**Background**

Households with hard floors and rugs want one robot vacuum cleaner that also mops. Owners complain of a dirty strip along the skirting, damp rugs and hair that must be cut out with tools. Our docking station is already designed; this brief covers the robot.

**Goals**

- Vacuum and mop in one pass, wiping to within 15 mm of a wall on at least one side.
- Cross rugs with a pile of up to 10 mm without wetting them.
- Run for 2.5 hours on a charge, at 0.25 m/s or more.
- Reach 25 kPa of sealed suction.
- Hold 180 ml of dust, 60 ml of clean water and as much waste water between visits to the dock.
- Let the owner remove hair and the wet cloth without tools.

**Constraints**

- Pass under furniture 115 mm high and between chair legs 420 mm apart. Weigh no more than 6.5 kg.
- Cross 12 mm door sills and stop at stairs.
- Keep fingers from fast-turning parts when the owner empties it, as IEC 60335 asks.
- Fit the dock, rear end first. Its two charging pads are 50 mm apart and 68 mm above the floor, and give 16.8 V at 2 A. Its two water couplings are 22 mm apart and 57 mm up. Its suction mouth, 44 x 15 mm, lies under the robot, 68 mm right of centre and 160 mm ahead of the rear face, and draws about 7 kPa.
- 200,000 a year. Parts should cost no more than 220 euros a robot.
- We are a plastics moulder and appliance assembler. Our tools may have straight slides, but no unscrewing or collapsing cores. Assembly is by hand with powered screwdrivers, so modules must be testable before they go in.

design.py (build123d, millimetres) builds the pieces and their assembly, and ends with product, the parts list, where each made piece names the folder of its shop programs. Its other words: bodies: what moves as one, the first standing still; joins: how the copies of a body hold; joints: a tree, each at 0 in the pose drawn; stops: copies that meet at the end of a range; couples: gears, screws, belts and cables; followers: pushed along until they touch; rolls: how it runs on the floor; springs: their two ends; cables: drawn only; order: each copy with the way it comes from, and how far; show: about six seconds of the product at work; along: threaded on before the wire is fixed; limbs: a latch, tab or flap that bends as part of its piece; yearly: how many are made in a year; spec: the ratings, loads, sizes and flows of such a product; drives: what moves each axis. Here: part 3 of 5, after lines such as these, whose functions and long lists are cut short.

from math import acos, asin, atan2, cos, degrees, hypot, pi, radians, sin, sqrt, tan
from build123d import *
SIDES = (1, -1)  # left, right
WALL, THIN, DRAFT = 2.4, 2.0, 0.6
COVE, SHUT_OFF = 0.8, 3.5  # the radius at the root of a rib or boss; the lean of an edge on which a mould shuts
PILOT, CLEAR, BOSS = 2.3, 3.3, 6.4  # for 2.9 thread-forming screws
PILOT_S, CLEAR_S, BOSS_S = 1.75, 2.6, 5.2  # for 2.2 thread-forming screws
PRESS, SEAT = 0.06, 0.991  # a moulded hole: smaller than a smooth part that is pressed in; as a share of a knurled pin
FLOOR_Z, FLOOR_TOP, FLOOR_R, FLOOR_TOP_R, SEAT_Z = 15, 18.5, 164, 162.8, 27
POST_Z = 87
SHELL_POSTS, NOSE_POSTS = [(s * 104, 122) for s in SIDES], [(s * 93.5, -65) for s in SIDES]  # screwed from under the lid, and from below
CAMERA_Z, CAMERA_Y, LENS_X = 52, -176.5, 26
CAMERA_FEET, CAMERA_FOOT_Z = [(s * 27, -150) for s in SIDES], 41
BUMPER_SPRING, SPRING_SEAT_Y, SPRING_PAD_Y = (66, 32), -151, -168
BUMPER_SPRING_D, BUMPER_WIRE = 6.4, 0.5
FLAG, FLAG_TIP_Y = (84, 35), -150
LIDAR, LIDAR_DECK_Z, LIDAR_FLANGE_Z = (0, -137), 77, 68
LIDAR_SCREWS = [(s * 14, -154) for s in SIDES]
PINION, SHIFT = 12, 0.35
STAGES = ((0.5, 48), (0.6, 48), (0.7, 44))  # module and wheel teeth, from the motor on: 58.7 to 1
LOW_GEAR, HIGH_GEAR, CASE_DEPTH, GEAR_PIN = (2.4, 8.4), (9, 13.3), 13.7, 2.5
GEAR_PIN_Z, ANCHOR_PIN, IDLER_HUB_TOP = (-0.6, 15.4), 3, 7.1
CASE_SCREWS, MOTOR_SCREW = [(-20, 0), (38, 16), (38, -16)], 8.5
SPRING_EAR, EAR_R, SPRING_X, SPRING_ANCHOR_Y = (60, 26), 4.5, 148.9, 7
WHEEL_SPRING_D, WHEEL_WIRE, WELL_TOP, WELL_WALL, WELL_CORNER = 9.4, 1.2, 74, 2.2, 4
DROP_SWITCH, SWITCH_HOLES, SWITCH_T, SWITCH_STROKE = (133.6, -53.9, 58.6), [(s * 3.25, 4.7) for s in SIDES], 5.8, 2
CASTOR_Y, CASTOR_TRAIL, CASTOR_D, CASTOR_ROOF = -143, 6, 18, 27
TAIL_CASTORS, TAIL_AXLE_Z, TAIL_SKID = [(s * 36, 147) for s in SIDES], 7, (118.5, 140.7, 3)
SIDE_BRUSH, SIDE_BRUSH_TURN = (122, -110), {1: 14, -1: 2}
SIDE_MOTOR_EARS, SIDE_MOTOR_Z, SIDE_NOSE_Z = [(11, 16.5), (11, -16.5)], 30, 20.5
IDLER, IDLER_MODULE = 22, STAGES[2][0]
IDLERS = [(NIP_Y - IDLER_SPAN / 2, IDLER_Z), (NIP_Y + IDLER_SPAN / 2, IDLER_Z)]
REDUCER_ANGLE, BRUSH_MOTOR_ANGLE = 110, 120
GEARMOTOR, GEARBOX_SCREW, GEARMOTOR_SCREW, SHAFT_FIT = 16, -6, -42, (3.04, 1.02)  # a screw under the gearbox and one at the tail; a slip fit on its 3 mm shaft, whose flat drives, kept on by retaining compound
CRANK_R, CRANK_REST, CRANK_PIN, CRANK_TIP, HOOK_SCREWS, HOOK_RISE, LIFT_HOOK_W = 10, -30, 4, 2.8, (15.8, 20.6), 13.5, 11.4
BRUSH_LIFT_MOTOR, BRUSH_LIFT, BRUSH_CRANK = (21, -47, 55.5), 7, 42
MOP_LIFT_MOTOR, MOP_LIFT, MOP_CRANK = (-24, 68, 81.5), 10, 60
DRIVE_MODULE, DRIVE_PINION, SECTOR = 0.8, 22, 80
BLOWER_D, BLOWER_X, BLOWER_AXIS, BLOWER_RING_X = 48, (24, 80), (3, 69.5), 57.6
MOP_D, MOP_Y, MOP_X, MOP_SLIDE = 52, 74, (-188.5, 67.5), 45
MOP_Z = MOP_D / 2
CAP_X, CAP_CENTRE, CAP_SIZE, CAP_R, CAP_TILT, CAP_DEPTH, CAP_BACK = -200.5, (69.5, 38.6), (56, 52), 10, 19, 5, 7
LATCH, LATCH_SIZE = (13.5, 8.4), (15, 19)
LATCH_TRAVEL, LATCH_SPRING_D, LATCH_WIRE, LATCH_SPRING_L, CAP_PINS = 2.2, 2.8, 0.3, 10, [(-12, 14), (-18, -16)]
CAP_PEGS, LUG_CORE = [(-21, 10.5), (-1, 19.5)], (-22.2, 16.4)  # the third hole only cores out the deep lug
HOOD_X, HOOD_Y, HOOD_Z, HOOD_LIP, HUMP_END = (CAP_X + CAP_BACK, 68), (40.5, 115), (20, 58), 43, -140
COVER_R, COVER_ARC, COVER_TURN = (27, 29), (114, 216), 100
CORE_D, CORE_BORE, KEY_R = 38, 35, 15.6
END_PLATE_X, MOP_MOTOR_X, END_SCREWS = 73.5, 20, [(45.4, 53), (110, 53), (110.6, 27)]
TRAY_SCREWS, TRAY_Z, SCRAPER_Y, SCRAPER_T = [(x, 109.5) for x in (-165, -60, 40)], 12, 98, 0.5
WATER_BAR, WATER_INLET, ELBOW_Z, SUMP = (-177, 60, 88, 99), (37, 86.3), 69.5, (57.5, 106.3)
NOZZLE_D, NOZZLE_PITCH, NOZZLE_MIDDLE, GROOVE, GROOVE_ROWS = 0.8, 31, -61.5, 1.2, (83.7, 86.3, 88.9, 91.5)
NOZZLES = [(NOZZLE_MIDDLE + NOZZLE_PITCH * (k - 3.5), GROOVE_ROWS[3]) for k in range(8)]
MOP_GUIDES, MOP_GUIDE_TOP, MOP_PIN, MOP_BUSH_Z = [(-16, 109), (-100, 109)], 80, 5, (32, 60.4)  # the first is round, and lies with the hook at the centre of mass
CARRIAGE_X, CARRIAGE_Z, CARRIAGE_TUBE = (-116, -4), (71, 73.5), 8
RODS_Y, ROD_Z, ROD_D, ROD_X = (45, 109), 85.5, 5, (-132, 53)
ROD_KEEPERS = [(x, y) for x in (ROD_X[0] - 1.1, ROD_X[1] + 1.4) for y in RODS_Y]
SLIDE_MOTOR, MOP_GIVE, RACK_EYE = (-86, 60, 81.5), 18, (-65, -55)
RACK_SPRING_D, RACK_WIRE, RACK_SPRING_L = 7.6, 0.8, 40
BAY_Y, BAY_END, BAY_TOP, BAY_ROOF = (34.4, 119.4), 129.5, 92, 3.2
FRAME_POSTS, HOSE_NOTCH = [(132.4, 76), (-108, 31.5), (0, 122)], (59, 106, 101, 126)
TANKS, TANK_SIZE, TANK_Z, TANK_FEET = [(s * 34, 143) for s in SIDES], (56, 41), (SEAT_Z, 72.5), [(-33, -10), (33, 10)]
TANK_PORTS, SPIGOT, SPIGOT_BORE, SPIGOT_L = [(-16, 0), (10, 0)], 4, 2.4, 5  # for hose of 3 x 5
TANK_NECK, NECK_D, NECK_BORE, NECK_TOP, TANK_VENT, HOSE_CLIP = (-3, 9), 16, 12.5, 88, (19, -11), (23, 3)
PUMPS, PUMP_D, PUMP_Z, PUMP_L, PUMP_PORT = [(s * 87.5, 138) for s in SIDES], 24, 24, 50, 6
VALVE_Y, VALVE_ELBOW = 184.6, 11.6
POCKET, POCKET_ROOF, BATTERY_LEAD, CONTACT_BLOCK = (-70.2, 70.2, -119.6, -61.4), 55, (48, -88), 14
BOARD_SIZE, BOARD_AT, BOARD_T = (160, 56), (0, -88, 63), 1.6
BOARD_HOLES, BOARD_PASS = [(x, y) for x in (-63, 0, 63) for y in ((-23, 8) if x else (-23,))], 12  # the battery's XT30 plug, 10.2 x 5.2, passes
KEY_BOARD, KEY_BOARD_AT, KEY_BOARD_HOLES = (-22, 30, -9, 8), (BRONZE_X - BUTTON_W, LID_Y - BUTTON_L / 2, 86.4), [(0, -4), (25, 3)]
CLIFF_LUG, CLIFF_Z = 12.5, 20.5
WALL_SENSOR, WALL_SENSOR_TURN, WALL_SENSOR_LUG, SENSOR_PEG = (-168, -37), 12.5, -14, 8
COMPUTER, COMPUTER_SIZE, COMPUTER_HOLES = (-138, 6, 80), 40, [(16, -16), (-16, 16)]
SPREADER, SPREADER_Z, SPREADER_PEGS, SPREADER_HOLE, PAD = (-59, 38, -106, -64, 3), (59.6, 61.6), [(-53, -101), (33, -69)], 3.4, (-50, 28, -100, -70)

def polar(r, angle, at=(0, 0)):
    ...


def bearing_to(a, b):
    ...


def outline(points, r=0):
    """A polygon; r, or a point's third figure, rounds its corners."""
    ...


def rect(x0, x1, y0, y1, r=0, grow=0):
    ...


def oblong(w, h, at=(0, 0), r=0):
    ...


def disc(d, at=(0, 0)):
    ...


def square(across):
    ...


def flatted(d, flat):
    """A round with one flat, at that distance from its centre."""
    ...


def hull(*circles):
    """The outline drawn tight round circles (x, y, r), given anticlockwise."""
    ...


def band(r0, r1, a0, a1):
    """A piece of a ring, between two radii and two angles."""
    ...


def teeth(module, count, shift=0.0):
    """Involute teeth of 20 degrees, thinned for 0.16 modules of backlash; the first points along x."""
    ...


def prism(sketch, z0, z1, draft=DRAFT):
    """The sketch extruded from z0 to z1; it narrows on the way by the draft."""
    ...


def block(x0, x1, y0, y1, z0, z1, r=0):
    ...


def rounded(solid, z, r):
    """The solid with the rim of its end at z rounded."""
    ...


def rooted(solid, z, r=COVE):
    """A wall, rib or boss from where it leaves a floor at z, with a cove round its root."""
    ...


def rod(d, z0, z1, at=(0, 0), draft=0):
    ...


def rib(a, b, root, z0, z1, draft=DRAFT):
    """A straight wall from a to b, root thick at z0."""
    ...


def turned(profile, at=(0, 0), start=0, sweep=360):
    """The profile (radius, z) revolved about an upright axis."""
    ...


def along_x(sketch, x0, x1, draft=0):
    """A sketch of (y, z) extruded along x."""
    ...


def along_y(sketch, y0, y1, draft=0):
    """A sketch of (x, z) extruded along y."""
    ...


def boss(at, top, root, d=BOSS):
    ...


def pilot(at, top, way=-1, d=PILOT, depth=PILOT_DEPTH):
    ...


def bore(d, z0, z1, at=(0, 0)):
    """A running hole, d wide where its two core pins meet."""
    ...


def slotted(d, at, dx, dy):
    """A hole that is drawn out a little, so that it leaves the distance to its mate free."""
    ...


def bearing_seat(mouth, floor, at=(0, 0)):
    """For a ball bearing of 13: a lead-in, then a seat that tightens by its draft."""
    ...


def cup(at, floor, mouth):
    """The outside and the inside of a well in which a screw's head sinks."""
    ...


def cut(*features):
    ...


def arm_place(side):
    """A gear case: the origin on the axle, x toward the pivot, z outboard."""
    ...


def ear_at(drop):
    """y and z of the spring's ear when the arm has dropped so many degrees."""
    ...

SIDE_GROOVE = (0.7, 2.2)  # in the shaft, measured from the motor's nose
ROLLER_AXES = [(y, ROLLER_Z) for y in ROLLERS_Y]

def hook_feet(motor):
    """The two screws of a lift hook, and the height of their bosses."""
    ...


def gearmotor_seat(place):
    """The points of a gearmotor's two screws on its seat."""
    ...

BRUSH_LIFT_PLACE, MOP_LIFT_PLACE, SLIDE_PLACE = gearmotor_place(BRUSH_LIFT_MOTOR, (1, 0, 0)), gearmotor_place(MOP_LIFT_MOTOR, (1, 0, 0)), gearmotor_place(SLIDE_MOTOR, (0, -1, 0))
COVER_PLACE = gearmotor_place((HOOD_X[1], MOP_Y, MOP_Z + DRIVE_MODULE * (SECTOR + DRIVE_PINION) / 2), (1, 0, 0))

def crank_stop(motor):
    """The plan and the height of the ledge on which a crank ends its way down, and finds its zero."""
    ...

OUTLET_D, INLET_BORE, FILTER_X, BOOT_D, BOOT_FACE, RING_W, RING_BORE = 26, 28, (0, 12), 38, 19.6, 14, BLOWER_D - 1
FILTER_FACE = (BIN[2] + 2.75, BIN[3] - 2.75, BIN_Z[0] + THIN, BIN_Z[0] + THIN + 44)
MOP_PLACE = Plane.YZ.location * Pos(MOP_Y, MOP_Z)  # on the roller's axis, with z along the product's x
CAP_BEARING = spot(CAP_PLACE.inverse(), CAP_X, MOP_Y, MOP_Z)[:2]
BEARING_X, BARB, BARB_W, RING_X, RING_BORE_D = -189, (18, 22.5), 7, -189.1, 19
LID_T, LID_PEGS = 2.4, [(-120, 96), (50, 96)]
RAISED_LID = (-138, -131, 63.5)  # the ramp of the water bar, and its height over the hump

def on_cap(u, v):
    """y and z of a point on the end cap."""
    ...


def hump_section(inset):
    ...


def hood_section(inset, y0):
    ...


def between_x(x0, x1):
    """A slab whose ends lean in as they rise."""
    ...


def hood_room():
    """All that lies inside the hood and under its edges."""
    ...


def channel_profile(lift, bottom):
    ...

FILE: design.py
def bar_hollow():
    return prism(rect(WATER_BAR[0], RAISED_LID[1], *WATER_BAR[2:], 0, -THIN), HOOD_Z[1] - 3, 70) & along_y(channel_profile(-THIN, (50, 50.1)), 80, 110)


def lug_hollow():
    """It cores out the lug that reaches down to the end plate's lowest screw."""
    (_, top), (y, z) = END_SCREWS[1:]
    return along_x(rect(y - 0.9, y + 1.7, z + 3.5, top - 3.5, 1), HOOD_X[1], HOOD_X[1] - 6, 1)


def make_mop_hood():
    """The housing over the roller, with the nozzles in its roof. Only its right end is seen."""
    (x0, x1), (z0, z1), (feet, foot_z) = HOOD_X, HOOD_Z, hook_feet(MOP_LIFT_MOTOR)
    nose, tail = gearmotor_seat(COVER_PLACE)
    with BuildPart() as part:
        add([along_x(hump_section(0), x0, 0) & between_x(-210, HUMP_END), along_x(hood_section(0, HOOD_Y[0]), -200, x1) & between_x(HUMP_END - 5.4, 90), along_x(hood_section(0, 92), -200, 0) & between_x(-178.2, -100)])
        cut(*hood_room())
        # The water bar's raised end, eight nozzles, and the ear that guides the hoses
        add(prism(rect(WATER_BAR[0], RAISED_LID[1], *WATER_BAR[2:]), z1 - 1, 70) & along_y(channel_profile(0, (50, 50.1)), 80, 110))
        cut(bar_hollow())
        roofs = [(p, RAISED_LID[2] if p[0] < RAISED_LID[0] else z1) for p in NOZZLES]
        add([*(rod(3.6, z - 1, z - 7, p, 1) for p, z in roofs), *(rod(2, z1, z1 + 2, p, 1) for p in LID_PEGS)])
        cut(*(rod(NOZZLE_D, z - 7, z, p) for p, z in roofs))
        add(along_y(outline([(-158, z1 - 1), (-139, z1 - 1), (-142, 70.7, 1.5), (-147, 70.7, 1.5)]), 108, 114) & prism(rect(-170, -130, 110, 112.6), z1 - 1, 72))
        # Inside: posts for the scraper and tray, long greased guide bushes, and lugs for the end cap and end plate
        add([*(boss(p, z0 + SCRAPER_T, z1 - 1, 8.4) for p in TRAY_SCREWS), *(boss(p, z, z1 - 1, MOP_PIN + 4.2) for p in MOP_GUIDES for z in MOP_BUSH_Z)])
        add([prism(rect(x1 - 8, x1 + 1, y - 2.9, y + 2.9), z1 - 1, z - 3, 1) & block(x0, x1, 0, 150, 0, 80) for y, z in END_SCREWS])
        add([prism(rect(x0 - 1, x0 + 7, y - 3.4, y + 3.4), z + 16, z - 3.2, 0.5) & along_x(hump_section(1), x0, 0) for y, z in (on_cap(*p) for p in CAP_PEGS)])
        cut(*(rod(4, z0, z0 + 6, p, 0.5) for p in TRAY_SCREWS), *(rod(4.6, z0 + 6 + THIN, z1 + 1, p, -DRAFT) for p in TRAY_SCREWS), bore(MOP_PIN + 0.2, *MOP_BUSH_Z, MOP_GUIDES[0]), *(prism(slotted(MOP_PIN + 0.2, MOP_GUIDES[1], 0.4, 0), sum(MOP_BUSH_Z) / 2, z, -0.5) for z in MOP_BUSH_Z))
        cut(lug_hollow(), *(along_x(disc(PILOT_S, p), x1 - 6.5, x1) for p in END_SCREWS), *(along_x(disc(4.15, on_cap(*p)), x0, x0 + 5.5) for p in [*CAP_PEGS, LUG_CORE]))
        # On top: bosses for the lift hook and the cover's motor, the suction pipe's boss and the latch's window
        add([*(boss(p, foot_z, z1 - 1, BOSS_S) for p in feet), boss(nose[:2], nose[2], z1 - 1, 9), boss(tail[:2], tail[2], z1 - 1), boss(tail[:2], 53.6, z1 - 1), boss(SUMP, z1 + THIN, z1 - 1, 7.5)])
        cut(*(pilot(p, foot_z, d=PILOT_S, depth=7) for p in feet), rod(CLEAR, z1 - THIN, nose[2], nose[:2]), rod(PILOT_S, 53, tail[2], tail[:2]), rod(SPIGOT + 0.1, z1 - THIN, z1 + THIN, SUMP))
        cut(block(CAP_X + BARB[0] - 0.1, CAP_X + BARB[1] + 0.3, on_cap(LATCH[0] - 4, 23)[0], on_cap(LATCH[0] + 4, 25)[0], 53, 70))
    return part.part


def water_tree():
    """The plan of grooves that fork three times, so that every nozzle is equally far from the inlet."""
    line = lambda x0, x1, y0, y1: rect(x0, x1, y0, y1, grow=GROOVE / 2)
    x, y = WATER_INLET
    lines, ends = [line(x, x, y, GROOVE_ROWS[0]), line(NOZZLE_MIDDLE, x, GROOVE_ROWS[0], GROOVE_ROWS[0])], [NOZZLE_MIDDLE]
    for y0, y1, reach in zip(GROOVE_ROWS, GROOVE_ROWS[1:], (2 * NOZZLE_PITCH, NOZZLE_PITCH, NOZZLE_PITCH / 2)):
        lines += [piece for x in ends for piece in (line(x, x, y0, y1), line(x - reach, x + reach, y1, y1))]
        ends = [x + s * reach for x in ends for s in SIDES]
    return lines[0] + lines[1:]


def make_nozzle_lid():
    """The water bar, welded on the hood; its raised end shows. The pump doses in bursts of 150 ml a minute, which open all nozzles."""
    (x0, x1, y0, y1), z, front = WATER_BAR, HOOD_Z[1], GROOVE_ROWS[0] - 1.5
    plan = outline([(x0 - 2, y0 - 2), (RAISED_LID[1] + 2, y0 - 2), (RAISED_LID[1] + 6, front), (x1, front), (x1, y1), (x0 - 2, y1)], 1.5)
    with BuildPart() as part:
        add([along_y(channel_profile(LID_T, (RAISED_LID[2], z)), 80, 110) & prism(plan, 50, 70, 0), boss(WATER_INLET, z + 6, z + 1, 7)])
        # Grooves, the elbow's socket and holes for the hood's pegs
        cut(prism(water_tree(), 50, 70, 0) & along_y(channel_profile(GROOVE, (50, 50.1)), 80, 110), rod(1.6, z, z + LID_T, WATER_INLET), rod(SPIGOT + 0.1, z + LID_T, z + 6, WATER_INLET), *(rod(2.1, z, z + LID_T, p) for p in LID_PEGS))
    return part.part


TRAY_X, TRAY_Y = (-178, 66), 100.3


def make_tray():
    """Catches what the scraper wrings out; three thumb screws free both for washing"""
    with BuildPart() as part:
        add(prism(rect(*TRAY_X, TRAY_Y, HOOD_Y[1], 2.5), HOOD_Z[0], TRAY_Z))
        cut(rounded(prism(rect(*TRAY_X, TRAY_Y, HOOD_Y[1], 1, -1.6), HOOD_Z[0], TRAY_Z + THIN), TRAY_Z + THIN, COVE))
        add([boss(p, HOOD_Z[0], TRAY_Z + 1, 8.4) for p in TRAY_SCREWS])
        cut(*(rod(CLEAR, HOOD_Z[0], TRAY_Z, p, -1) for p in TRAY_SCREWS))
    return part.part


SCRAPER_X, SCRAPER_FOOT, SCRAPER_TOP, SCRAPER_HOLE, SUMP_HOLE = (-175.5, TRAY_X[1]), 112.8, MOP_Z, 3.4, 4.6
DRAINS = [(x, x + 10, 102.2, 103.2) for x in range(-172, 50, 14)]


def make_scraper():
    """A stainless angle: its edge presses 2 into the pile, and its slotted foot strains the water into the tray"""
    t, z = SCRAPER_T, HOOD_Z[0]
    with BuildPart() as part:
        add(along_x(outline([(SCRAPER_FOOT, z), (SCRAPER_FOOT, z + t), (SCRAPER_Y + t, z + t, t), (SCRAPER_Y + t, SCRAPER_TOP), (SCRAPER_Y, SCRAPER_TOP), (SCRAPER_Y, z, 2 * t)]), *SCRAPER_X))
        cut(*(rod(SCRAPER_HOLE, z, z + t, p) for p in TRAY_SCREWS), rod(SUMP_HOLE, z, z + t, SUMP), *(block(*slot, z, z + t, 0.45) for slot in DRAINS))
    return part.part


LATCH_FOOT, LATCH_ARM = LATCH[1] - LATCH_SIZE[1] / 2 - 1.5, (20.7, 23.1)


def make_end_cap():
    """The grey face of the cap; the latch and its spring lie in its hollow."""
    (w, h), u, seat = CAP_SIZE, LATCH[0], LATCH_FOOT - LATCH_SPRING_L
    with BuildPart() as part:
        add(prism(oblong(w, h, r=CAP_R), CAP_DEPTH, 0, 1))
        fillet(part.faces().sort_by(Axis.Z)[0].edges(), 1.5)
        cut(prism(oblong(w - 2 * THIN, h - 2 * THIN, r=CAP_R - THIN), CAP_DEPTH, THIN, 1))
        # Pins for the cap's back, and the spring's trough
        add([*(rod(2.4, 1, CAP_BACK - 0.2, p, 0.5) for p in CAP_PINS), prism(rect(u - 2.7, u + 2.7, seat - 1.2, LATCH_FOOT - LATCH_TRAVEL - 0.3), CAP_DEPTH, 1, -DRAFT)])
        cut(prism(rect(u - 1.5, u + 1.5, seat, LATCH_FOOT), THIN, CAP_DEPTH, -DRAFT), prism(oblong(LATCH_SIZE[0] + 0.4, LATCH_SIZE[1] + 0.2, LATCH, 3.1), 0, THIN, 0))
    return part.part


def make_cap_back():
    """The cap's dark rim. It carries the roller's bearing and the cover's ring, and two pegs find the hood."""
    seat, journal = BEARING_X - CAP_X, RING_X - CAP_X
    with BuildPart() as part:
        add(prism(oblong(*CAP_SIZE, r=CAP_R), CAP_DEPTH, CAP_BACK, 1))
        add([boss(CAP_BEARING, journal, CAP_BACK, RING_BORE_D), boss(CAP_BEARING, seat + 5, journal, 17)])
        add([turned([(0, CAP_BACK), (2, CAP_BACK), (1.96, CAP_BACK + 4.2), (1.4, CAP_BACK + 5), (0, CAP_BACK + 5)], p) for p in CAP_PEGS])
        cut(bearing_seat(seat + 5, seat, CAP_BEARING), rod(11.4, seat, CAP_BACK, CAP_BEARING, 1), *(rod(2.5, CAP_DEPTH, CAP_BACK, p) for p in CAP_PINS))
        cut(block(LATCH[0] - BARB_W / 2 - 0.2, LATCH[0] + BARB_W / 2 + 0.2, LATCH_ARM[0] - LATCH_TRAVEL - 0.3, 30, CAP_DEPTH, CAP_BACK))
    return part.part


COLLAR = (23, 17.1, 2.5)


def make_ring_collar():
    """It keeps the cover's ring on the cap, so that both come away together"""
    return make_tube(*COLLAR)


def make_latch():
    """A finger in its hollow slides it down against the spring, which draws the square barb out of the hood's window."""
    (u, v), (w, h), (v0, v1), back = LATCH, LATCH_SIZE, LATCH_ARM, CAP_DEPTH - 0.1
    button = (u, v + LATCH_TRAVEL / 2)
    with BuildPart() as part:
        add(prism(oblong(w, h - LATCH_TRAVEL, button, 3), THIN + 0.1, 0, 1))
        add(prism(rect(u - w / 2 - 1.5, u + w / 2 + 1.5, LATCH_FOOT, v + h / 2 + LATCH_TRAVEL + 0.3, 2) + rect(u - BARB_W / 2, u + BARB_W / 2, v, v1), back, THIN + 0.1, 0))
        cut(prism(oblong(w - 3, h - LATCH_TRAVEL - 3, button, 2), 0, 3.4, 10))
        add(prism(oblong(w - 2, 1, (u, v + 4)), 3.5, 2.2, 10))
        add(along_x(outline([(v0, back), (v1, back), (v1, BARB[0]), (v1 + 1.6, BARB[0]), (v1 + 1.6, BARB[0] + 1), (v1 - 0.3, BARB[1]), (v0 + 0.3, BARB[1])]), u - 4, u + 4) & prism(oblong(BARB_W, 10, (u, 22)), back, BARB[1], 3))
    return part.part


def cover_slot(a0, a1, z0, z1, play):
    return prism(band(COVER_R[0] - play, COVER_R[1] + play, a0, a1), z0, z1, 0)


SHELL_X, SECTOR_ARC = (-191.5, 71.5), (-20.25, COVER_ARC[1] + 4)


def ring_slot():
    """The slip fit for the cover's end, with a flared mouth."""
    slot = band(COVER_R[0] - 0.15, COVER_R[1] + 0.15, COVER_ARC[0] - 0.4, COVER_ARC[1] + 0.4)
    return prism(slot, SHELL_X[0] - 0.2, RING_X - 0.2, -1) + prism(slot, RING_X - 1.4, RING_X - 0.2, -30)


def make_cover_ring():
    """The grey ring beside the roller: it turns on the cap's boss, and takes the cover's right end as the cap goes on."""
    x, r = HOOD_X[0] + 0.4, RING_BORE_D / 2 + 0.2
    with BuildPart() as part:
        add(turned([(r, x + 1.6), (21, x + 1.6), (21.6, x + 0.6), (23, x + 0.6), (23.3, x), (24.9, x), (25, x + 3.8), (r, x + 3.8)]))
        add(prism(band(24.5, 30.8, COVER_ARC[0] - 5, COVER_ARC[1] + 5), x + 3.8, x, 1))
        cut(ring_slot())
    return part.part


def make_carpet_cover():
    with BuildPart() as part:
        add(prism(band(*COVER_R, *COVER_ARC), *SHELL_X, 0))
    return part.part


def make_cover_gear():
    """A toothed sector that carries the cover's left end; it runs beside the wet roller, in a plastic that does not swell"""
    x0, x1 = HOOD_X[1] + 0.5, END_PLATE_X - 0.5
    with BuildPart() as part:
        add([prism(teeth(DRIVE_MODULE, SECTOR) & band(10, 40, SECTOR_ARC[0], 101.25), x0, x1, 0), rod(46, x0, x1, draft=0), prism(band(20, 31, 101.25, SECTOR_ARC[1]), x0, x1, 0)])
        cut(rod(30.4, x0, x1), cover_slot(COVER_ARC[0] - 0.3, COVER_ARC[1] + 0.3, x0, SHELL_X[1], 0.08), prism(band(17.6, 28.4, -15, 98), x0, x0 + 2.3, 0), prism(band(17.6, 25.2, 103, 216), x0, x0 + 2.3, 0), prism(band(17.6, 20.8, 221, 340), x0, x0 + 2.3, 0))
    return part.part


PLATE_RIB = 4


def make_end_plate():
    """It closes the hood's left end and keeps the cover's pinion on; its sleeve holds the motor inside the roller"""
    x = END_PLATE_X
    ears = [(y - MOP_Y, z - MOP_Z) for y, z in END_SCREWS]
    plan = hull((0, 0, 18), (21, -14, 5.5), (ears[2][0], -6, 5.4), (*ears[1], 5.4), (0, 31, 5), (*ears[0], 5.2))
    with BuildPart() as part:
        add(prism(plan, x, x + WALL, 0))
        add(prism(band(23.6, 27.4, SECTOR_ARC[1] + COVER_TURN, SECTOR_ARC[0] + 360), x, x - 4))  # stops the cover at both ends
        add([rooted(post, x) for post in (rod(30.15, x, MOP_MOTOR_X - THIN, draft=DRAFT), *(rod(6, HOOD_X[1], x, p, -1.5) for p in ears))])
        # Ribs from a collar round the sleeve's root to either side of each screw
        add([rod(31, x + WALL, x + WALL + PLATE_RIB, draft=1), *(rib(polar(4, a + s * 90), polar(4, a + s * 90, p), 1.8, x + WALL, x + WALL + PLATE_RIB, 1) for p in ears for a in [bearing_to((0, 0), p)] for s in SIDES)])
        cut(rounded(rod(25.2, MOP_MOTOR_X, x + WALL + PLATE_RIB, draft=-DRAFT), MOP_MOTOR_X, COVE), rod(10.2, MOP_MOTOR_X - THIN, MOP_MOTOR_X), *(rod(3.3, MOP_MOTOR_X - THIN, MOP_MOTOR_X, (s * MOTOR_SCREW, 0)) for s in SIDES), *(rod(CLEAR_S, HOOD_X[1], x + WALL, p, -1) for p in ears))
    return part.part


def core_bore():
    """The bore of the roller's tube, with three keys."""
    return disc(CORE_BORE) - [Rot(0, 0, 120 * k) * outline([(KEY_R, -0.8), (CORE_D / 2, -1.3), (CORE_D / 2, 1.3), (KEY_R, 0.8)]) for k in range(3)]


def make_mop_core():
    with BuildPart() as part:
        add(rod(CORE_D, *MOP_X))
        cut(prism(core_bore(), *MOP_X, 0))
    return part.part


DOG_END, DOG_BACK, MOP_SHAFT_L, SIDE_SHAFT_L, SHAFT_TAP = -1.7, 14.5, 20, 5.7, 5


def make_drive_dog():
    """Its cone lifts the roller on to the axis, and its pointed ribs turn the roller's keys into the nearest gaps"""
    r, tip, floor = KEY_R - 0.3, CORE_BORE / 2 - 0.15, MOP_MOTOR_X - MOP_SHAFT_L
    section = lambda z, reach, w: Pos(0, 0, z) * rect(r - 1, reach, -w / 2, w / 2).outer_wire()
    tooth = Solid.make_loft([section(5.5, r - 0.2, 0.3), section(10, tip - 0.05, 2.3), section(DOG_BACK, tip, 2.4)], ruled=True)
    with BuildPart() as part:
        add(turned([(0, DOG_END), (9, DOG_END), (r - 0.1, 5), (r, DOG_BACK), (r - 1.8, DOG_BACK), (r - 1.9, 5.7, 2), (8.2, floor + 0.2, 2), (5.6, floor + 0.2, 1), (5.4, DOG_BACK), (0, DOG_BACK)]))
        add([Rot(0, 0, 20 * k + 10) * tooth for k in range(18)])
        cut(prism(flatted(5.92, 2.45), floor, DOG_BACK, -0.5), rod(2.3, DOG_END, floor))
    return part.part


def make_idler_plug():
    """Its stub runs in the end cap's bearing"""
    z = BEARING_X + 6
    with BuildPart() as part:
        add([rod(2 * KEY_R - 0.4, z, z + 2.2), *(prism(band(CORE_BORE / 2 - 2.7, CORE_BORE / 2 - 0.1, 120 * k + 4.6, 120 * k + 115.4), z, z + 11, 0.7) for k in range(3))])
        add(turned([(0, BEARING_X), (2.6, BEARING_X), (2.98, BEARING_X + 0.5), (2.98, z - 1), (4, z - 1), (4, z), (0, z)]))
        cut(rod(2.8, z + 2.2, BEARING_X + 1.6, draft=1))
    return part.part


def rod_eyes(x, way):
    """At one end of the carriage: a round eye for the front rod, and a slotted one for the rear rod."""
    return [along_x(eye, x - way * 4, x + way * CARRIAGE_TUBE, -DRAFT) for eye in (disc(ROD_D + 0.12, (RODS_Y[0], ROD_Z)), slotted(ROD_D + 0.12, (RODS_Y[1], ROD_Z), 0.4, 0))]


def make_carriage():
    """It slides on the rods, and carries the slide and lift motors"""
    (x0, x1), (z0, z1) = CARRIAGE_X, CARRIAGE_Z
    seats = [gearmotor_seat(p) for p in (MOP_LIFT_PLACE, SLIDE_PLACE)]
    with BuildPart() as part:
        add(block(x0, x1, 38.5, 115.5, z0, 78))
        cut(prism(rect(x0, x1, 38.5, 115.5, 1, -WALL), z1, 78, -1))
        add(prism(rect(x0 - 5, x1 + 5, 38.5, 115.5), z0, 78, 1), mode=Mode.INTERSECT)
        for x, way in ((x0, -1), (x1, 1)):
            for y in RODS_Y:
                add([along_x(hull((y, ROD_Z, 5.4), (y, z0 - 1, 5.8)), x, x - way * 4) & prism(rect(x + way * 5, x - way * 2.8, y - 9, y + 9), z0, 92), along_x(disc(10.2, (y, ROD_Z)), x, x + way * CARRIAGE_TUBE, 1)])
        add([boss(p, MOP_GUIDE_TOP, z0 + 1, MOP_PIN + 4.6) for p in MOP_GUIDES])
        cut(*rod_eyes(x0, -1), *rod_eyes(x1, 1), *(bore(MOP_PIN - 0.1, z0, MOP_GUIDE_TOP, p) for p in MOP_GUIDES))
        add([boss(tail[:2], z0 - 2.6, z0 + 1, BOSS_S) for nose, tail in seats])
        cut(*(rod(CLEAR, z0, z1, nose[:2]) for nose, tail in seats), *(rod(PILOT_S, z0 - 3, z1, tail[:2]) for nose, tail in seats))
        cut(prism(rect(MOP_LIFT_MOTOR[0] + 0.2, x1 + 5, MOP_LIFT_MOTOR[1] - 4, MOP_LIFT_MOTOR[1] + 15.5, 2), z0, 79, -1), block(SLIDE_MOTOR[0] - 7, SLIDE_MOTOR[0] + 7, SLIDE_MOTOR[1] - 6, SLIDE_MOTOR[1] + 0.3, z0, z1))
        # The crank's ledge, and a rib that keeps the pinion on its shaft
        ledge, ledge_z = crank_stop(MOP_LIFT_MOTOR)
        add([prism(ledge, z0, ledge_z), prism(ledge, z0, z0 - 1.8), prism(oblong(10, THIN, (SLIDE_MOTOR[0], SLIDE_MOTOR[1] - 7)), z0 + 1, SLIDE_MOTOR[2] - 2)])
    return part.part


SADDLES = (CARRIAGE_X[0] - CARRIAGE_TUBE - 2.1, CARRIAGE_X[1] + CARRIAGE_TUBE + MOP_SLIDE + 2.1)
RACK_Z = SLIDE_MOTOR[2] + DRIVE_MODULE * DRIVE_PINION / 2


RACK_X, RACK_Y, RACK_TOP = (SLIDE_MOTOR[0] - 10, SLIDE_MOTOR[0] + MOP_SLIDE + 10), (SLIDE_MOTOR[1] - 7.6, SLIDE_MOTOR[1] - 5.3, SLIDE_MOTOR[1] - 1), BAY_TOP + 1.1


def rack_bore():
    return along_x(disc(ROD_D + 0.15, (RODS_Y[0], ROD_Z)), RACK_EYE[0] - 1, RACK_EYE[1] + 1, -DRAFT)


def make_rack():
    """It hangs on the front rod, where a spring holds it out with 7 N: a knock on the mop pushes rack and carriage in together"""
    m, flank, (y0, y1, y2), y, shoulder = DRIVE_MODULE, tan(radians(20)), RACK_Y, RODS_Y[0], BAY_TOP - 0.5
    cogs = [(SLIDE_MOTOR[0] + pi * m * (k + 0.5) + way * (pi * m / 4 - 0.04 * m + h * flank), RACK_Z + h) for k in range(-3, 21) for way, h in ((-1, 1.25 * m), (-1, -m), (1, -m), (1, 1.25 * m))]
    eye = outline([(y - 4.5, shoulder), (y - 4.4, ROD_Z - 4.4, 4.3), (y + 4.4, ROD_Z - 4.4, 4.3), (y + 4.5, RACK_Z - 1.8), (y0 + 1, RACK_Z - 1.8), (y0 + 1, shoulder)])
    with BuildPart() as part:
        add([block(*RACK_X, y0, y2, RACK_Z + 1.25 * m, RACK_TOP), prism(rect(*RACK_X, y0, y1), shoulder, RACK_Z - 1.8), along_y(outline([(cogs[0][0], shoulder), *cogs, (cogs[-1][0], shoulder)]), y1 - 0.5, y2)])
        add(along_x(eye, RACK_EYE[0] - 1, RACK_EYE[1] + 1) & prism(rect(*RACK_EYE, 30, 60, grow=0.05), shoulder, ROD_Z - 5))
        cut(rack_bore())
    return part.part

def make_mop_frame():
    """The roof of the mop bay, with the saddles of the rods, a groove for the rack and a fork for its spring"""
    z, wells, fork = BAY_TOP, [cup(p, POST_Z, BAY_TOP + BAY_ROOF) for p in FRAME_POSTS], RACK_EYE[1] + RACK_SPRING_L
    groove = (RACK_X[0] - 0.05, RACK_X[1] + MOP_GIVE + 0.05, RACK_Y[0] - 0.15, RACK_Y[2] + 0.15)
    with BuildPart() as part:
        add(prism((rect(-190, BAY_END + 1, BAY_Y[0] - 1, BAY_Y[1] + 1) & disc(2 * 178)) + [disc(11, p) for p in FRAME_POSTS] - [disc(12, p) for p in SHELL_POSTS] - rect(*HOSE_NOTCH, 4), z, z + BAY_ROOF, 0))
        add([*(w[0] for w in wells), *(prism(oblong(4, 10, (x, y)), ROD_Z - 4.6, z + 1, -0.5) for x in SADDLES for y in RODS_Y)])
        add(prism(rect(fork, fork + 3, RODS_Y[0] - 5, RODS_Y[0] + 5), ROD_Z - 4.6, z + 1, -0.5))
        cut(prism(rect(*groove), z, RACK_TOP + 0.1, 0), along_x(hull((RODS_Y[0], ROD_Z, ROD_D / 2 + 0.1), (RODS_Y[0], ROD_Z - 8, ROD_D / 2 + 0.2)), fork - 1, fork + 4))
        cut(*(f for w in wells for f in w[1]), *(along_x(disc(ROD_D - PRESS, (y, ROD_Z)), x - 3, x + 3) for x in SADDLES for y in RODS_Y), *(prism(oblong(2.3, 4.8, p), z, z + BAY_ROOF, 0) for p in ROD_KEEPERS))
    return part.part


# ---------------------------------------------------------------- water
FLOAT_AT = (0, -9)


def on_tanks(at):
    return [(x + at[0], y + at[1]) for x, y in TANKS]


def spigot(root, at=(0, 0)):
    """A hose tail with one barb."""
    r = SPIGOT / 2
    return turned([(0, root), (r, root), (r, root + 1.8), (r + 0.2, root + 2.1), (r - 0.3, root + SPIGOT_L), (0, root + SPIGOT_L)], at)


def make_tank():
    """It breathes through a membrane, and is rinsed through its neck, which lies under the top lid."""
    (z0, z1), (u, v) = TANK_Z, HOSE_CLIP
    with BuildPart() as part:
        add([prism(oblong(*TANK_SIZE, r=6), z0, z1), *(prism(oblong(11, 8, (x * 0.955, y), 3), z0, z0 + WALL, 0) for x, y in TANK_FEET)])
        cut(rounded(prism(oblong(TANK_SIZE[0] - 2 * WALL, TANK_SIZE[1] - 2 * WALL, r=6 - WALL), z0, z1 - WALL), z1 - WALL, WALL / 2))
        add([*(spigot(z1, p) for p in TANK_PORTS), rod(SPIGOT, z1 - WALL, z1 - WALL - SPIGOT_L, TANK_PORTS[0], 1), rooted(boss(TANK_NECK, NECK_TOP, z1 - 1, NECK_D), z1)])
        add([prism(oblong(1.8, 4, (u + s * 3.25, v)), z1, z1 + 10, 1) for s in SIDES])
        cut(*(rod(SPIGOT_BORE, z1 - WALL - SPIGOT_L, z1 + SPIGOT_L, p) for p in TANK_PORTS), rod(NECK_BORE, NECK_TOP, z1 - WALL, TANK_NECK, -0.5))
        cut(rod(8.1, z1 - WALL, z1, FLOAT_AT), rod(3, z1 - WALL, z1, TANK_VENT), *(rod(CLEAR, z0, z0 + WALL, p) for p in TANK_FEET))
    return part.part


def make_bung():
    """It is pulled by its knob."""
    r = NECK_BORE / 2 + 0.25
    with BuildPart() as part:
        add(turned([(0, 0), (r - 2, 0), (r - 1.8, -6), (r - 0.6, -6), (r - 0.05, -4.5), (r, 0), (NECK_D / 2, 0), (NECK_D / 2, 2), (2.6, 2), (2.4, 9.5), (0, 9.5)]))
    return part.part


def make_tank_floor():
    z = TANK_Z[0]
    with BuildPart() as part:
        add([prism(oblong(*TANK_SIZE, r=6), z - 1.8, z, 0), prism(oblong(TANK_SIZE[0] - 2 * WALL - 0.2, TANK_SIZE[1] - 2 * WALL - 0.2, r=3.5), z, z + THIN, 1)])
        cut(prism(oblong(TANK_SIZE[0] - 8, TANK_SIZE[1] - 8, r=2), z, z + THIN, 0))
    return part.part


DIP_TUBE = (6, 3.6, 41)  # outside, bore and length


def make_dip_tube():
    return make_tube(*DIP_TUBE)


SLEEVE_D, SLEEVE_BORE, SLEEVE_L = PUMP_D + 3, PUMP_D - 0.6, 22


def make_pump_sleeve():
    with BuildPart() as part:
        add(rod(SLEEVE_D, 0, SLEEVE_L))
        cut(rod(SLEEVE_BORE, 0, SLEEVE_L))
    return part.part


CONTACT, CONTACT_T, CONTACT_LEG = (14, 12), 0.5, (6, 8)


def make_charging_contact():
    """A plate with two legs, which are pushed through the dock plate."""
    (w, h), t, (leg, reach) = CONTACT, CONTACT_T, CONTACT_LEG
    with BuildPart() as part:
        add(along_y(outline([(-w / 2, reach), (-w / 2, 0, 4 * t), (w / 2, 0, 4 * t), (w / 2, reach), (w / 2 - t, reach), (w / 2 - t, t, 3 * t), (t - w / 2, t, 3 * t), (t - w / 2, reach)]), -leg / 2, leg / 2))
        add(prism(oblong(w - 8 * t, h, r=1), 0, t, 0))
    return part.part


# ---------------------------------------------------------------- boards
BOARD_PASS_AT = (BATTERY_LEAD[0] - BOARD_AT[0], BATTERY_LEAD[1] - BOARD_AT[1])


def make_main_board():
    with BuildPart() as part:
        add(prism(oblong(*BOARD_SIZE, r=3), 0, BOARD_T, 0))
        cut(*(rod(3.2, 0, BOARD_T, p) for p in BOARD_HOLES), rod(BOARD_PASS, 0, BOARD_T, BOARD_PASS_AT))
    return part.part


def make_heat_spreader():
    """It lies under the motor drivers, and takes their heat through a soft pad."""
    with BuildPart() as part:
        add(prism(rect(*SPREADER), *SPREADER_Z, 0))
        cut(*(rod(SPREADER_HOLE, *SPREADER_Z, p) for p in SPREADER_PEGS))
    return part.part


def make_button_board():
    with BuildPart() as part:
        add(prism(rect(*KEY_BOARD, 2), 0, BOARD_T, 0))
        cut(*(rod(2.7, 0, BOARD_T, p) for p in KEY_BOARD_HOLES))
    return part.part


# ---------------------------------------------------------------- bought parts, drawn to their outside sizes
def unit(solids, holes=()):
    with BuildPart() as part:
        add(solids)
        if holes:
            cut(*holes)
    return part.part


def make_tapping_screw(d, length):
    head, high = {2.9: (5.5, 2.4), 2.2: (4.2, 1.8)}[d]
    return unit(turned([(0, -length), (0.1 * d, -length), (d / 2, 0.8 * d - length), (d / 2, 0), (head / 2, 0), (head / 2, 0.58 * high), (0.33 * head, high), (0, high)]), [block(-0.25 * head, 0.25 * head, -0.3, 0.3, high - 1, high), block(-0.3, 0.3, -0.25 * head, 0.25 * head, high - 1, high)])


def make_machine_screw(d, length):
    """ISO 7045."""
    head, high = {3: (5.6, 2.4), 2.5: (5, 2.1), 2: (4, 1.6)}[d]
    return unit(turned([(0, -length), (0.38 * d, -length), (d / 2, 0.13 * d - length), (d / 2, 0), (head / 2, 0), (head / 2, 0.45 * high), (0.29 * head, high), (0, high)]))


def make_pin(d, length):
    c = d / 10
    return unit(turned([(0, 0), (d / 2 - c, 0), (d / 2, c), (d / 2, length - c), (d / 2 - c, length), (0, length)]))


def make_headed_pin():
    return unit([make_pin(GEAR_PIN, 10.5), rod(5, 10, 11)])


def make_tube(outside, bore, length):
    """A coil spring, a hose or the ring of a bearing."""
    return unit(rod(outside, 0, length), [rod(bore, 0, length)])


def make_motor(d, length, nose, encoder=0, shaft=2, screw=3, pitch=2 * MOTOR_SCREW):
    """A brushed motor's can, its face at z = 0, with two tapped holes and the encoder on its tail."""
    tail = [rod(d - 2, -length - encoder, -length)] if encoder else []
    return unit([rod(d, -length, 0), rod(nose, 0, 1.8), *tail], [rod(shaft + 0.1, -15, 1.8), *(rod(screw, -4.5, 0, (0, s * pitch / 2)) for s in SIDES)])


def make_motor_shaft(module, z0, z1, d=2):
    """Its shaft, with the brass pinion that it is sold with."""
    return unit([rod(d, -15, z0), prism(teeth(module, PINION, SHIFT), z0, z1, 0)])


def make_gearmotor():
    """A 16 mm gearmotor with encoder: an M3 hole under its gearbox, and a foot at its tail."""
    h = GEARMOTOR / 2
    return unit([prism(oblong(GEARMOTOR, GEARMOTOR, r=1.5), -12, 0, 0), rod(15.4, -34, -12), rod(13, -37.5, -34), block(-4, 4, -h, 1.5 - h, GEARMOTOR_SCREW - 3.5, -11)],
                [rod(3.1, -9, 0), along_y(disc(CLEAR_S, (0, GEARMOTOR_SCREW)), -h, 2 - h), along_y(disc(3, (0, GEARBOX_SCREW)), -h, 4.5 - h)])


def make_output_shaft(d, inside, length, tapped=False):
    """A gearmotor's shaft, with a flat on what stands out; its end may be tapped M2."""
    return unit([rod(d, -inside, 0.3), prism(flatted(d, d / 2 - 0.5), 0.3, length, 0)], [rod(2, length - SHAFT_TAP, length)] if tapped else [])


def make_side_brush_shaft():
    """The hub's barb lies in its groove, whose lower side slopes so that a pull frees the hub."""
    top, catch = SIDE_GROOVE
    return unit([make_output_shaft(4, 16, SIDE_SHAFT_L)], [turned([(1.4, top), (2.1, top), (2.1, catch + 0.1), (1.4, catch - 0.6)])])


def make_mop_motor():
    return unit([rounded(rod(25, -22, 0), 0, COVE), rod(24.4, -54, -22), rod(10, 0, 2)], [rod(6.1, -12, 2), *(rod(3, -4.5, 0, (0, s * MOTOR_SCREW)) for s in SIDES)])


def make_side_brush_motor():
    z = SIDE_MOTOR_Z
    return unit([prism(hull((0, 0, 11), (22, 0, 13)), z, z + 11, 0), prism(hull(*((*p, 3.6) for p in SIDE_MOTOR_EARS)), z, z + WALL, 0), rod(24.4, z + 11, z + 32, (22, 0)), rod(9, SIDE_NOSE_Z, z)],
                [rod(4.1, SIDE_NOSE_Z, SIDE_NOSE_Z + 16), *(rod(CLEAR, z, z + WALL, p) for p in SIDE_MOTOR_EARS)])


def make_castor_stem():
    return unit([rod(5, 14.5, 41), rod(10, CASTOR_ROOF - 1, CASTOR_ROOF)], [rod(6, 14.5, 20)])


def make_castor_fork():
    """Its nose is a ramp of 35 degrees, which lifts the robot on to a sill."""
    r = CASTOR_D / 2
    dome = turned([(0, 3), (12, 3), (16.8, 8), (16.8, 21), (13, CASTOR_ROOF - 1.1), (0, CASTOR_ROOF - 1.1)]) - along_x(outline([(-20, 17.5), (-20, 0), (5, 0)]), -20, 20)
    return unit([dome - along_x(disc(CASTOR_D + 2, (CASTOR_TRAIL, r)), -7.2, 7.2), along_x(disc(3, (CASTOR_TRAIL, r)), -8, 8)], [rod(5.1, 19.9, CASTOR_ROOF)])


def make_castor_wheel(d, w):
    return unit(turned([(1.55, -w / 2), (d / 2 - 1.5, -w / 2), (d / 2, -w / 6), (d / 2, w / 6), (d / 2 - 1.5, w / 2), (1.55, w / 2)]))


def make_tail_castor():
    cheeks = [along_x(hull((0, TAIL_AXLE_Z, 3.5), (0, 10, 4.5)), s * 4.2, s * 6) for s in SIDES]
    return unit([block(-15, 15, -6, 6, FLOOR_Z - 1.6, FLOOR_Z, 3), *cheeks, along_x(disc(3, (0, TAIL_AXLE_Z)), -5, 5)], [rod(CLEAR, 12, FLOOR_Z, (s * 11, 0)) for s in SIDES])


def make_lidar_base():
    ears = [(x - LIDAR[0], y - LIDAR[1]) for x, y in LIDAR_SCREWS]
    return unit([rod(34, 59, LIDAR_DECK_Z + 0.8), *(prism(hull((0, 0, 8), (*p, 4)), LIDAR_FLANGE_Z - THIN, LIDAR_FLANGE_Z, 0) for p in ears)], [rod(8.1, 66, 79), *(rod(CLEAR, 65, 69, p) for p in ears)])


def make_lidar_head():
    return unit([turned([(0, 66), (4, 66), (4, 78.1), (17, 78.1), (17, 80.5), (16, 81.5), (16, 92), (14.5, 93.5), (0, 93.5)])], [along_y(disc(7, (s * 6, 86.5)), -20, -12.5) for s in SIDES])


def make_camera():
    """A camera with its processor, and a lamp; z points out through the lenses."""
    feet = [along_y(oblong(8, 14, (x, CAMERA_Y - y + 3), 2), CAMERA_FOOT_Z - CAMERA_Z, CAMERA_FOOT_Z - CAMERA_Z + THIN) for x, y in CAMERA_FEET]
    lens = turned([(0, -3.5), (8.4, -3.5), (8.4, 0), (7, 0), (4.5, -1.6), (3.5, -1.6), (2, -0.9), (0, -0.7)], (LENS_X, 0))
    return unit([prism(oblong(73, 25, r=3), -17, -3.5, 0), lens, turned([(0, -3.5), (7.1, -3.5), (7.1, -0.6), (4, -0.1), (0, 0)], (-LENS_X, 0)), *feet], [along_y(disc(CLEAR, (x, CAMERA_Y - y)), -15, -5) for x, y in CAMERA_FEET])


def make_cliff_sensor():
    return unit([block(-8, 8, -4, 4, CLIFF_Z, SEAT_Z + 1.6), block(0, CLIFF_LUG + 3, -3, 3, SEAT_Z, SEAT_Z + 1.6, 1)], [rod(CLEAR_S, SEAT_Z, 30, (CLIFF_LUG, 0)), *(rod(5, CLIFF_Z, CLIFF_Z + 1.5, (s * 4, 0)) for s in SIDES)])


def make_wall_sensor():
    z = SEAT_Z + 4
    return unit([block(-3.5, 3.5, -10.5, 10.5, z, 67, 1), block(-2.8, 2.8, WALL_SENSOR_LUG - 3, 0, z, z + 1.6, 1), rod(2, z - 2, z, (0, WALL_SENSOR_LUG + SENSOR_PEG))], [rod(CLEAR_S, z, z + 2, (0, WALL_SENSOR_LUG)), *(along_x(disc(6, (0, h)), -4, -2.5) for h in (52, 60))])


def make_bumper_sensor():
    """A slotted light barrier; the origin is at its screw."""
    z = SEAT_Z + 2
    return unit([block(-6.5, 6.5, -12, -4, z, FLAG[1] + 4), block(-3, 3, -5, 3, z, z + 1.6, 1), rod(2, z - 2, z, (0, -SENSOR_PEG))], [block(-3.2, 3.2, -13, -6, z + 2, 45), rod(CLEAR_S, z, z + 2)])


def make_drop_switch():
    """It lies on its side; the origin is on top of its body, over the plunger."""
    return unit(block(-6.4, 6.4, 0, 6.5, -SWITCH_T, 0), [*(rod(2.3, -SWITCH_T, 0, p) for p in SWITCH_HOLES), along_y(disc(2.5, (0, -SWITCH_T / 2)), 0, SWITCH_STROKE + 1)])


def make_switch_plunger():
    """The arm pushes it in by 1.5 over the last 4 degrees of its drop."""
    return unit(along_y(disc(2.4, (0, -SWITCH_T / 2)), -SWITCH_STROKE - 0.1, 0.9))


def make_blower():
    """The grille over its inlet keeps fingers from the impeller when the bin is out."""
    x0, x1 = BLOWER_X
    r = BLOWER_D / 2
    body = turned([(10, x0 + 5), (13, x0), (16.5, x0), (16.5, x0 + 7.5), (r, x0 + 13), (r, x1 - 12), (15, x1 - 10), (15, x1 - 3), (19, x1 - 3), (19, x1), (0, x1), (0, x0 + 3), (3, x0 + 5)])
    passage = turned([(3, x0 + 4), (10.5, x0 + 4), (22, x0 + 14), (22, x1 - 18), (17, x1 - 18), (17, x0 + 18), (3, x0 + 11)])
    grille = [Rot(0, 0, 60 * k) * block(-14, 14, -0.6, 0.6, x0, x0 + 2) for k in range(3)]
    return unit([body, *grille], [*(prism(band(17, 22, 40 * k, 40 * k + 30), x1 - 18, x1 - 8, 0) for k in range(9)), passage])


def make_filter():
    """A pleated cartridge in its frame."""
    y0, y1, z0, z1 = FILTER_FACE
    pleats = [prism(outline([(FILTER_X[0], y - 1.8), (FILTER_X[0] + 9, y), (FILTER_X[0], y + 1.8)]), z0 + 2.5, z1 - 2.5, 0) for y in (y0 + 5 + 4 * k for k in range(13))]
    return unit(along_x(rect(*FILTER_FACE, 2), *FILTER_X), pleats)


def make_battery():
    pack = prism(oblong(56.8, POCKET_ROOF - FLOOR_Z - 1, r=8), -69.5, 69.5, 0)
    return unit(Plane.YZ * rounded(rounded(pack, -69.5, 2), 69.5, 2))


def make_contact_block():
    """Its springs press on the pads of the pack; it lies in the pocket's roof, and the main board holds it down."""
    z = POCKET_ROOF
    return unit([prism(oblong(CONTACT_BLOCK, CONTACT_BLOCK, r=0.5), z + 0.6, BOARD_AT[2], 0), prism(oblong(CONTACT_BLOCK, CONTACT_BLOCK + 4, r=0.5), z + WALL, BOARD_AT[2], 0), *(block(-4, 4, y - 0.9, y + 0.9, z, z + 0.6) for y in (-5, -2.5, 0, 2.5, 5))])


def make_pump():
    return unit([rod(PUMP_D, 0, 30), rod(PUMP_D + 2, 30, PUMP_L - SPIGOT_L), *(spigot(PUMP_L - SPIGOT_L, (0, s * PUMP_PORT)) for s in SIDES)], [rod(SPIGOT_BORE, 40, PUMP_L, (0, s * PUMP_PORT)) for s in SIDES])


def make_valve():
    r = SPIGOT_BORE / 2
    return unit([rod(8, 0, VALVE_ELBOW + 2.5), along_y(disc(SPIGOT, (0, VALVE_ELBOW)), 0, 4), Pos(0, 0, VALVE_ELBOW) * Rot(-90, 0, 0) * spigot(4)], [turned([(0, 0), (3, 0), (r + 0.1, 3), (r + 0.1, VALVE_ELBOW + 1.4), (0, VALVE_ELBOW + 1.4)]), along_y(disc(SPIGOT_BORE, (0, VALVE_ELBOW)), 0, 4 + SPIGOT_L)])


def make_elbow():
    z = HOOD_Z[1] + LID_T
    return unit([rod(SPIGOT, z, ELBOW_Z), rod(5.4, HOOD_Z[1] + 6.2, ELBOW_Z + 2.5), along_y(disc(SPIGOT, (0, ELBOW_Z)), 0, 4), Pos(0, 0, ELBOW_Z) * Rot(-90, 0, 0) * spigot(4)], [rod(SPIGOT_BORE + 0.2, z, ELBOW_Z + 1.4), along_y(disc(SPIGOT_BORE, (0, ELBOW_Z)), 0, 4 + SPIGOT_L)])


def make_suction_pipe():
    """Its collar lies on the hood, and holds its tip 1.2 over the tray's floor."""
    z, tip = HOOD_Z[1] + THIN, TRAY_Z + THIN + 1.2
    return unit([rod(SPIGOT, tip, z), rod(6, z, z + 1), spigot(z + 1)], [rod(SPIGOT_BORE, tip, z + 1 + SPIGOT_L)])


def make_thumb_screw():
    """DIN 653, M3 x 12."""
    return unit(turned([(0, -12), (1.15, -12), (1.5, -11.6), (1.5, 0), (5.7, 0), (6, 0.3), (6, 2.2), (5.7, 2.5), (0, 2.5)]))


def make_insert():
    return unit(rod(4, -4, 0), [rod(3, -4, 0)])


def make_computer():
    """The navigation computer: a board with its processor and memory under a finned shield, and one socket."""
    fins = [block(-11, 11, y - 0.6, y + 0.6, 4, 9) for y in range(-10, 11, 4)]
    return unit([prism(square(COMPUTER_SIZE), 0, BOARD_T, 0), block(-12, 12, -12, 12, BOARD_T, 4.5, 1), *fins, block(-9, 4.3, -19.5, -15.2, BOARD_T, 5.8)], [rod(CLEAR_S, 0, BOARD_T, p) for p in COMPUTER_HOLES])


def make_float_switch():
    return unit([rod(11, 0, 2), rod(8, -WALL, 0), rod(4, -20, -WALL), rod(7.6, -17, -5)])


def make_speaker():
    return unit([rod(19.8, 0, 4), rod(12, 4, 7)], [turned([(0, 0), (8.5, 0), (4, 2), (0, 2)])])


def make_can(d, length):
    """A sensor in a round can."""
    return unit(turned([(0, 0), (d / 2 - 0.5, 0), (d / 2, 0.5), (d / 2, length), (0, length)]))


def make_thermal_pad():
    return unit(block(*PAD, SPREADER_Z[1], BOARD_AT[2] + 0.2))


def make_mop_sleeve():
    return unit(rod(MOP_D, *MOP_X), [rod(CORE_D, *MOP_X)])


def make_wheel_spring():
    return make_tube(WHEEL_SPRING_D, WHEEL_SPRING_D - 2 * WHEEL_WIRE, WHEEL_SPRING_L)


def make_latch_spring():
    return make_tube(LATCH_SPRING_D, LATCH_SPRING_D - 2 * LATCH_WIRE, LATCH_SPRING_L)


def make_rack_spring():
    return make_tube(RACK_SPRING_D, RACK_SPRING_D - 2 * RACK_WIRE, RACK_SPRING_L)


def make_bumper_spring():
    return make_tube(BUMPER_SPRING_D, BUMPER_SPRING_D - 2 * BUMPER_WIRE, BUMPER_SPRING_L)


# ---------------------------------------------------------------- where each copy stands
HERE, UPSIDE_DOWN = Location(), Rot(180, 0, 0)
ARMS = [arm_place(s) for s in SIDES]
X_AXIS = Plane.YZ.location  # a piece's z along the product's x


def meshed(turn, count, other, direction):
    """How far a gear is turned so that it meshes with a turned one, from which it lies in that direction."""
    return direction + 180 + ((direction - turn) * count + 180) / other


def spin(place, at, turn=0, z=0):
    return place * Pos(at[0], at[1], z) * Rot(0, 0, turn)


def downward(points, z):
    """Screws driven from above."""
    return [Pos(x, y, z) for x, y in points]


def upward(points, z):
    """Screws driven from below."""
    return [Pos(x, y, z) * UPSIDE_DOWN for x, y in points]


TURN_B = meshed(0, STAGES[2][1], PINION, 0)
TURN_A = meshed(TURN_B, STAGES[1][1], PINION, 0)
TURN_MOTOR = meshed(TURN_A, STAGES[0][1], PINION, 0)
TURN_IDLER_1 = meshed(0, IDLER, IDLER, bearing_to(ROLLER_AXES[0], IDLERS[0]))
TURN_IDLER_2 = meshed(TURN_IDLER_1, IDLER, IDLER, 0)
TURN_ROLLERS = (0, meshed(TURN_IDLER_2, IDLER, IDLER, bearing_to(IDLERS[1], ROLLER_AXES[1])))
TURN_REDUCER = meshed(TURN_IDLER_1, IDLER, PINION, REDUCER_ANGLE)
TURN_BRUSH_MOTOR = meshed(TURN_REDUCER, STAGES[1][1], PINION, BRUSH_MOTOR_ANGLE)
ROLLERS = [spin(X_AXIS, p, turn) for p, turn in zip(ROLLER_AXES, TURN_ROLLERS)]
BRUSHES = [Pos(s * SIDE_BRUSH[0], SIDE_BRUSH[1]) * Rot(0, 0, SIDE_BRUSH_TURN[s]) for s in SIDES]
GEARMOTORS = [BRUSH_LIFT_PLACE, MOP_LIFT_PLACE, SLIDE_PLACE, COVER_PLACE]
GEARMOTOR_SHAFTS = [p * Rot(0, 0, turn) for p, turn in zip(GEARMOTORS, (CRANK_REST, CRANK_REST, 90, meshed(0, SECTOR, DRIVE_PINION, 90)))]
HOOKS = [(motor, *hook_feet(motor)) for motor in (BRUSH_LIFT_MOTOR, MOP_LIFT_MOTOR)]
SPRING_ENDS = [((s * SPRING_X, ear_at(0)[0] + GEAR_PIN / 2, ear_at(0)[1]), (s * SPRING_X, SPRING_ANCHOR_Y - ANCHOR_PIN / 2, ear_at(0)[1])) for s in SIDES]
WHEEL_SPRING_L, BUMPER_SPRING_L = SPRING_ENDS[0][1][1] - SPRING_ENDS[0][0][1], SPRING_SEAT_Y - SPRING_PAD_Y
INWARD = Rot(90, 0, 0)  # a piece's z along the product's -y
SWITCH_AT = [(s * DROP_SWITCH[0], DROP_SWITCH[1]) for s in SIDES]
BEARINGS = [*(arm * Pos(0, 0, z) for arm in ARMS for z in (-3, -12)), MOP_PLACE * Pos(0, 0, BEARING_X)]

PLACES = {
    **dict.fromkeys(("Chassis", "Bottom cover", "Top shell", "Lid", "Front panel", "Button panel", "Lidar deck", "Bumper", "Bumper strip", "Dock plate", "Left wheel housing", "Right wheel housing", "Brush housing", "Brush frame",
                     "Bin well", "Bin", "Bin lid", "Filter", "Mop hood", "Nozzle lid", "Tray", "Scraper", "Mop carriage", "Mop frame", "Heat spreader", "Thermal pad", "Bin handle", "Duct front", "Duct rear"), [HERE]),
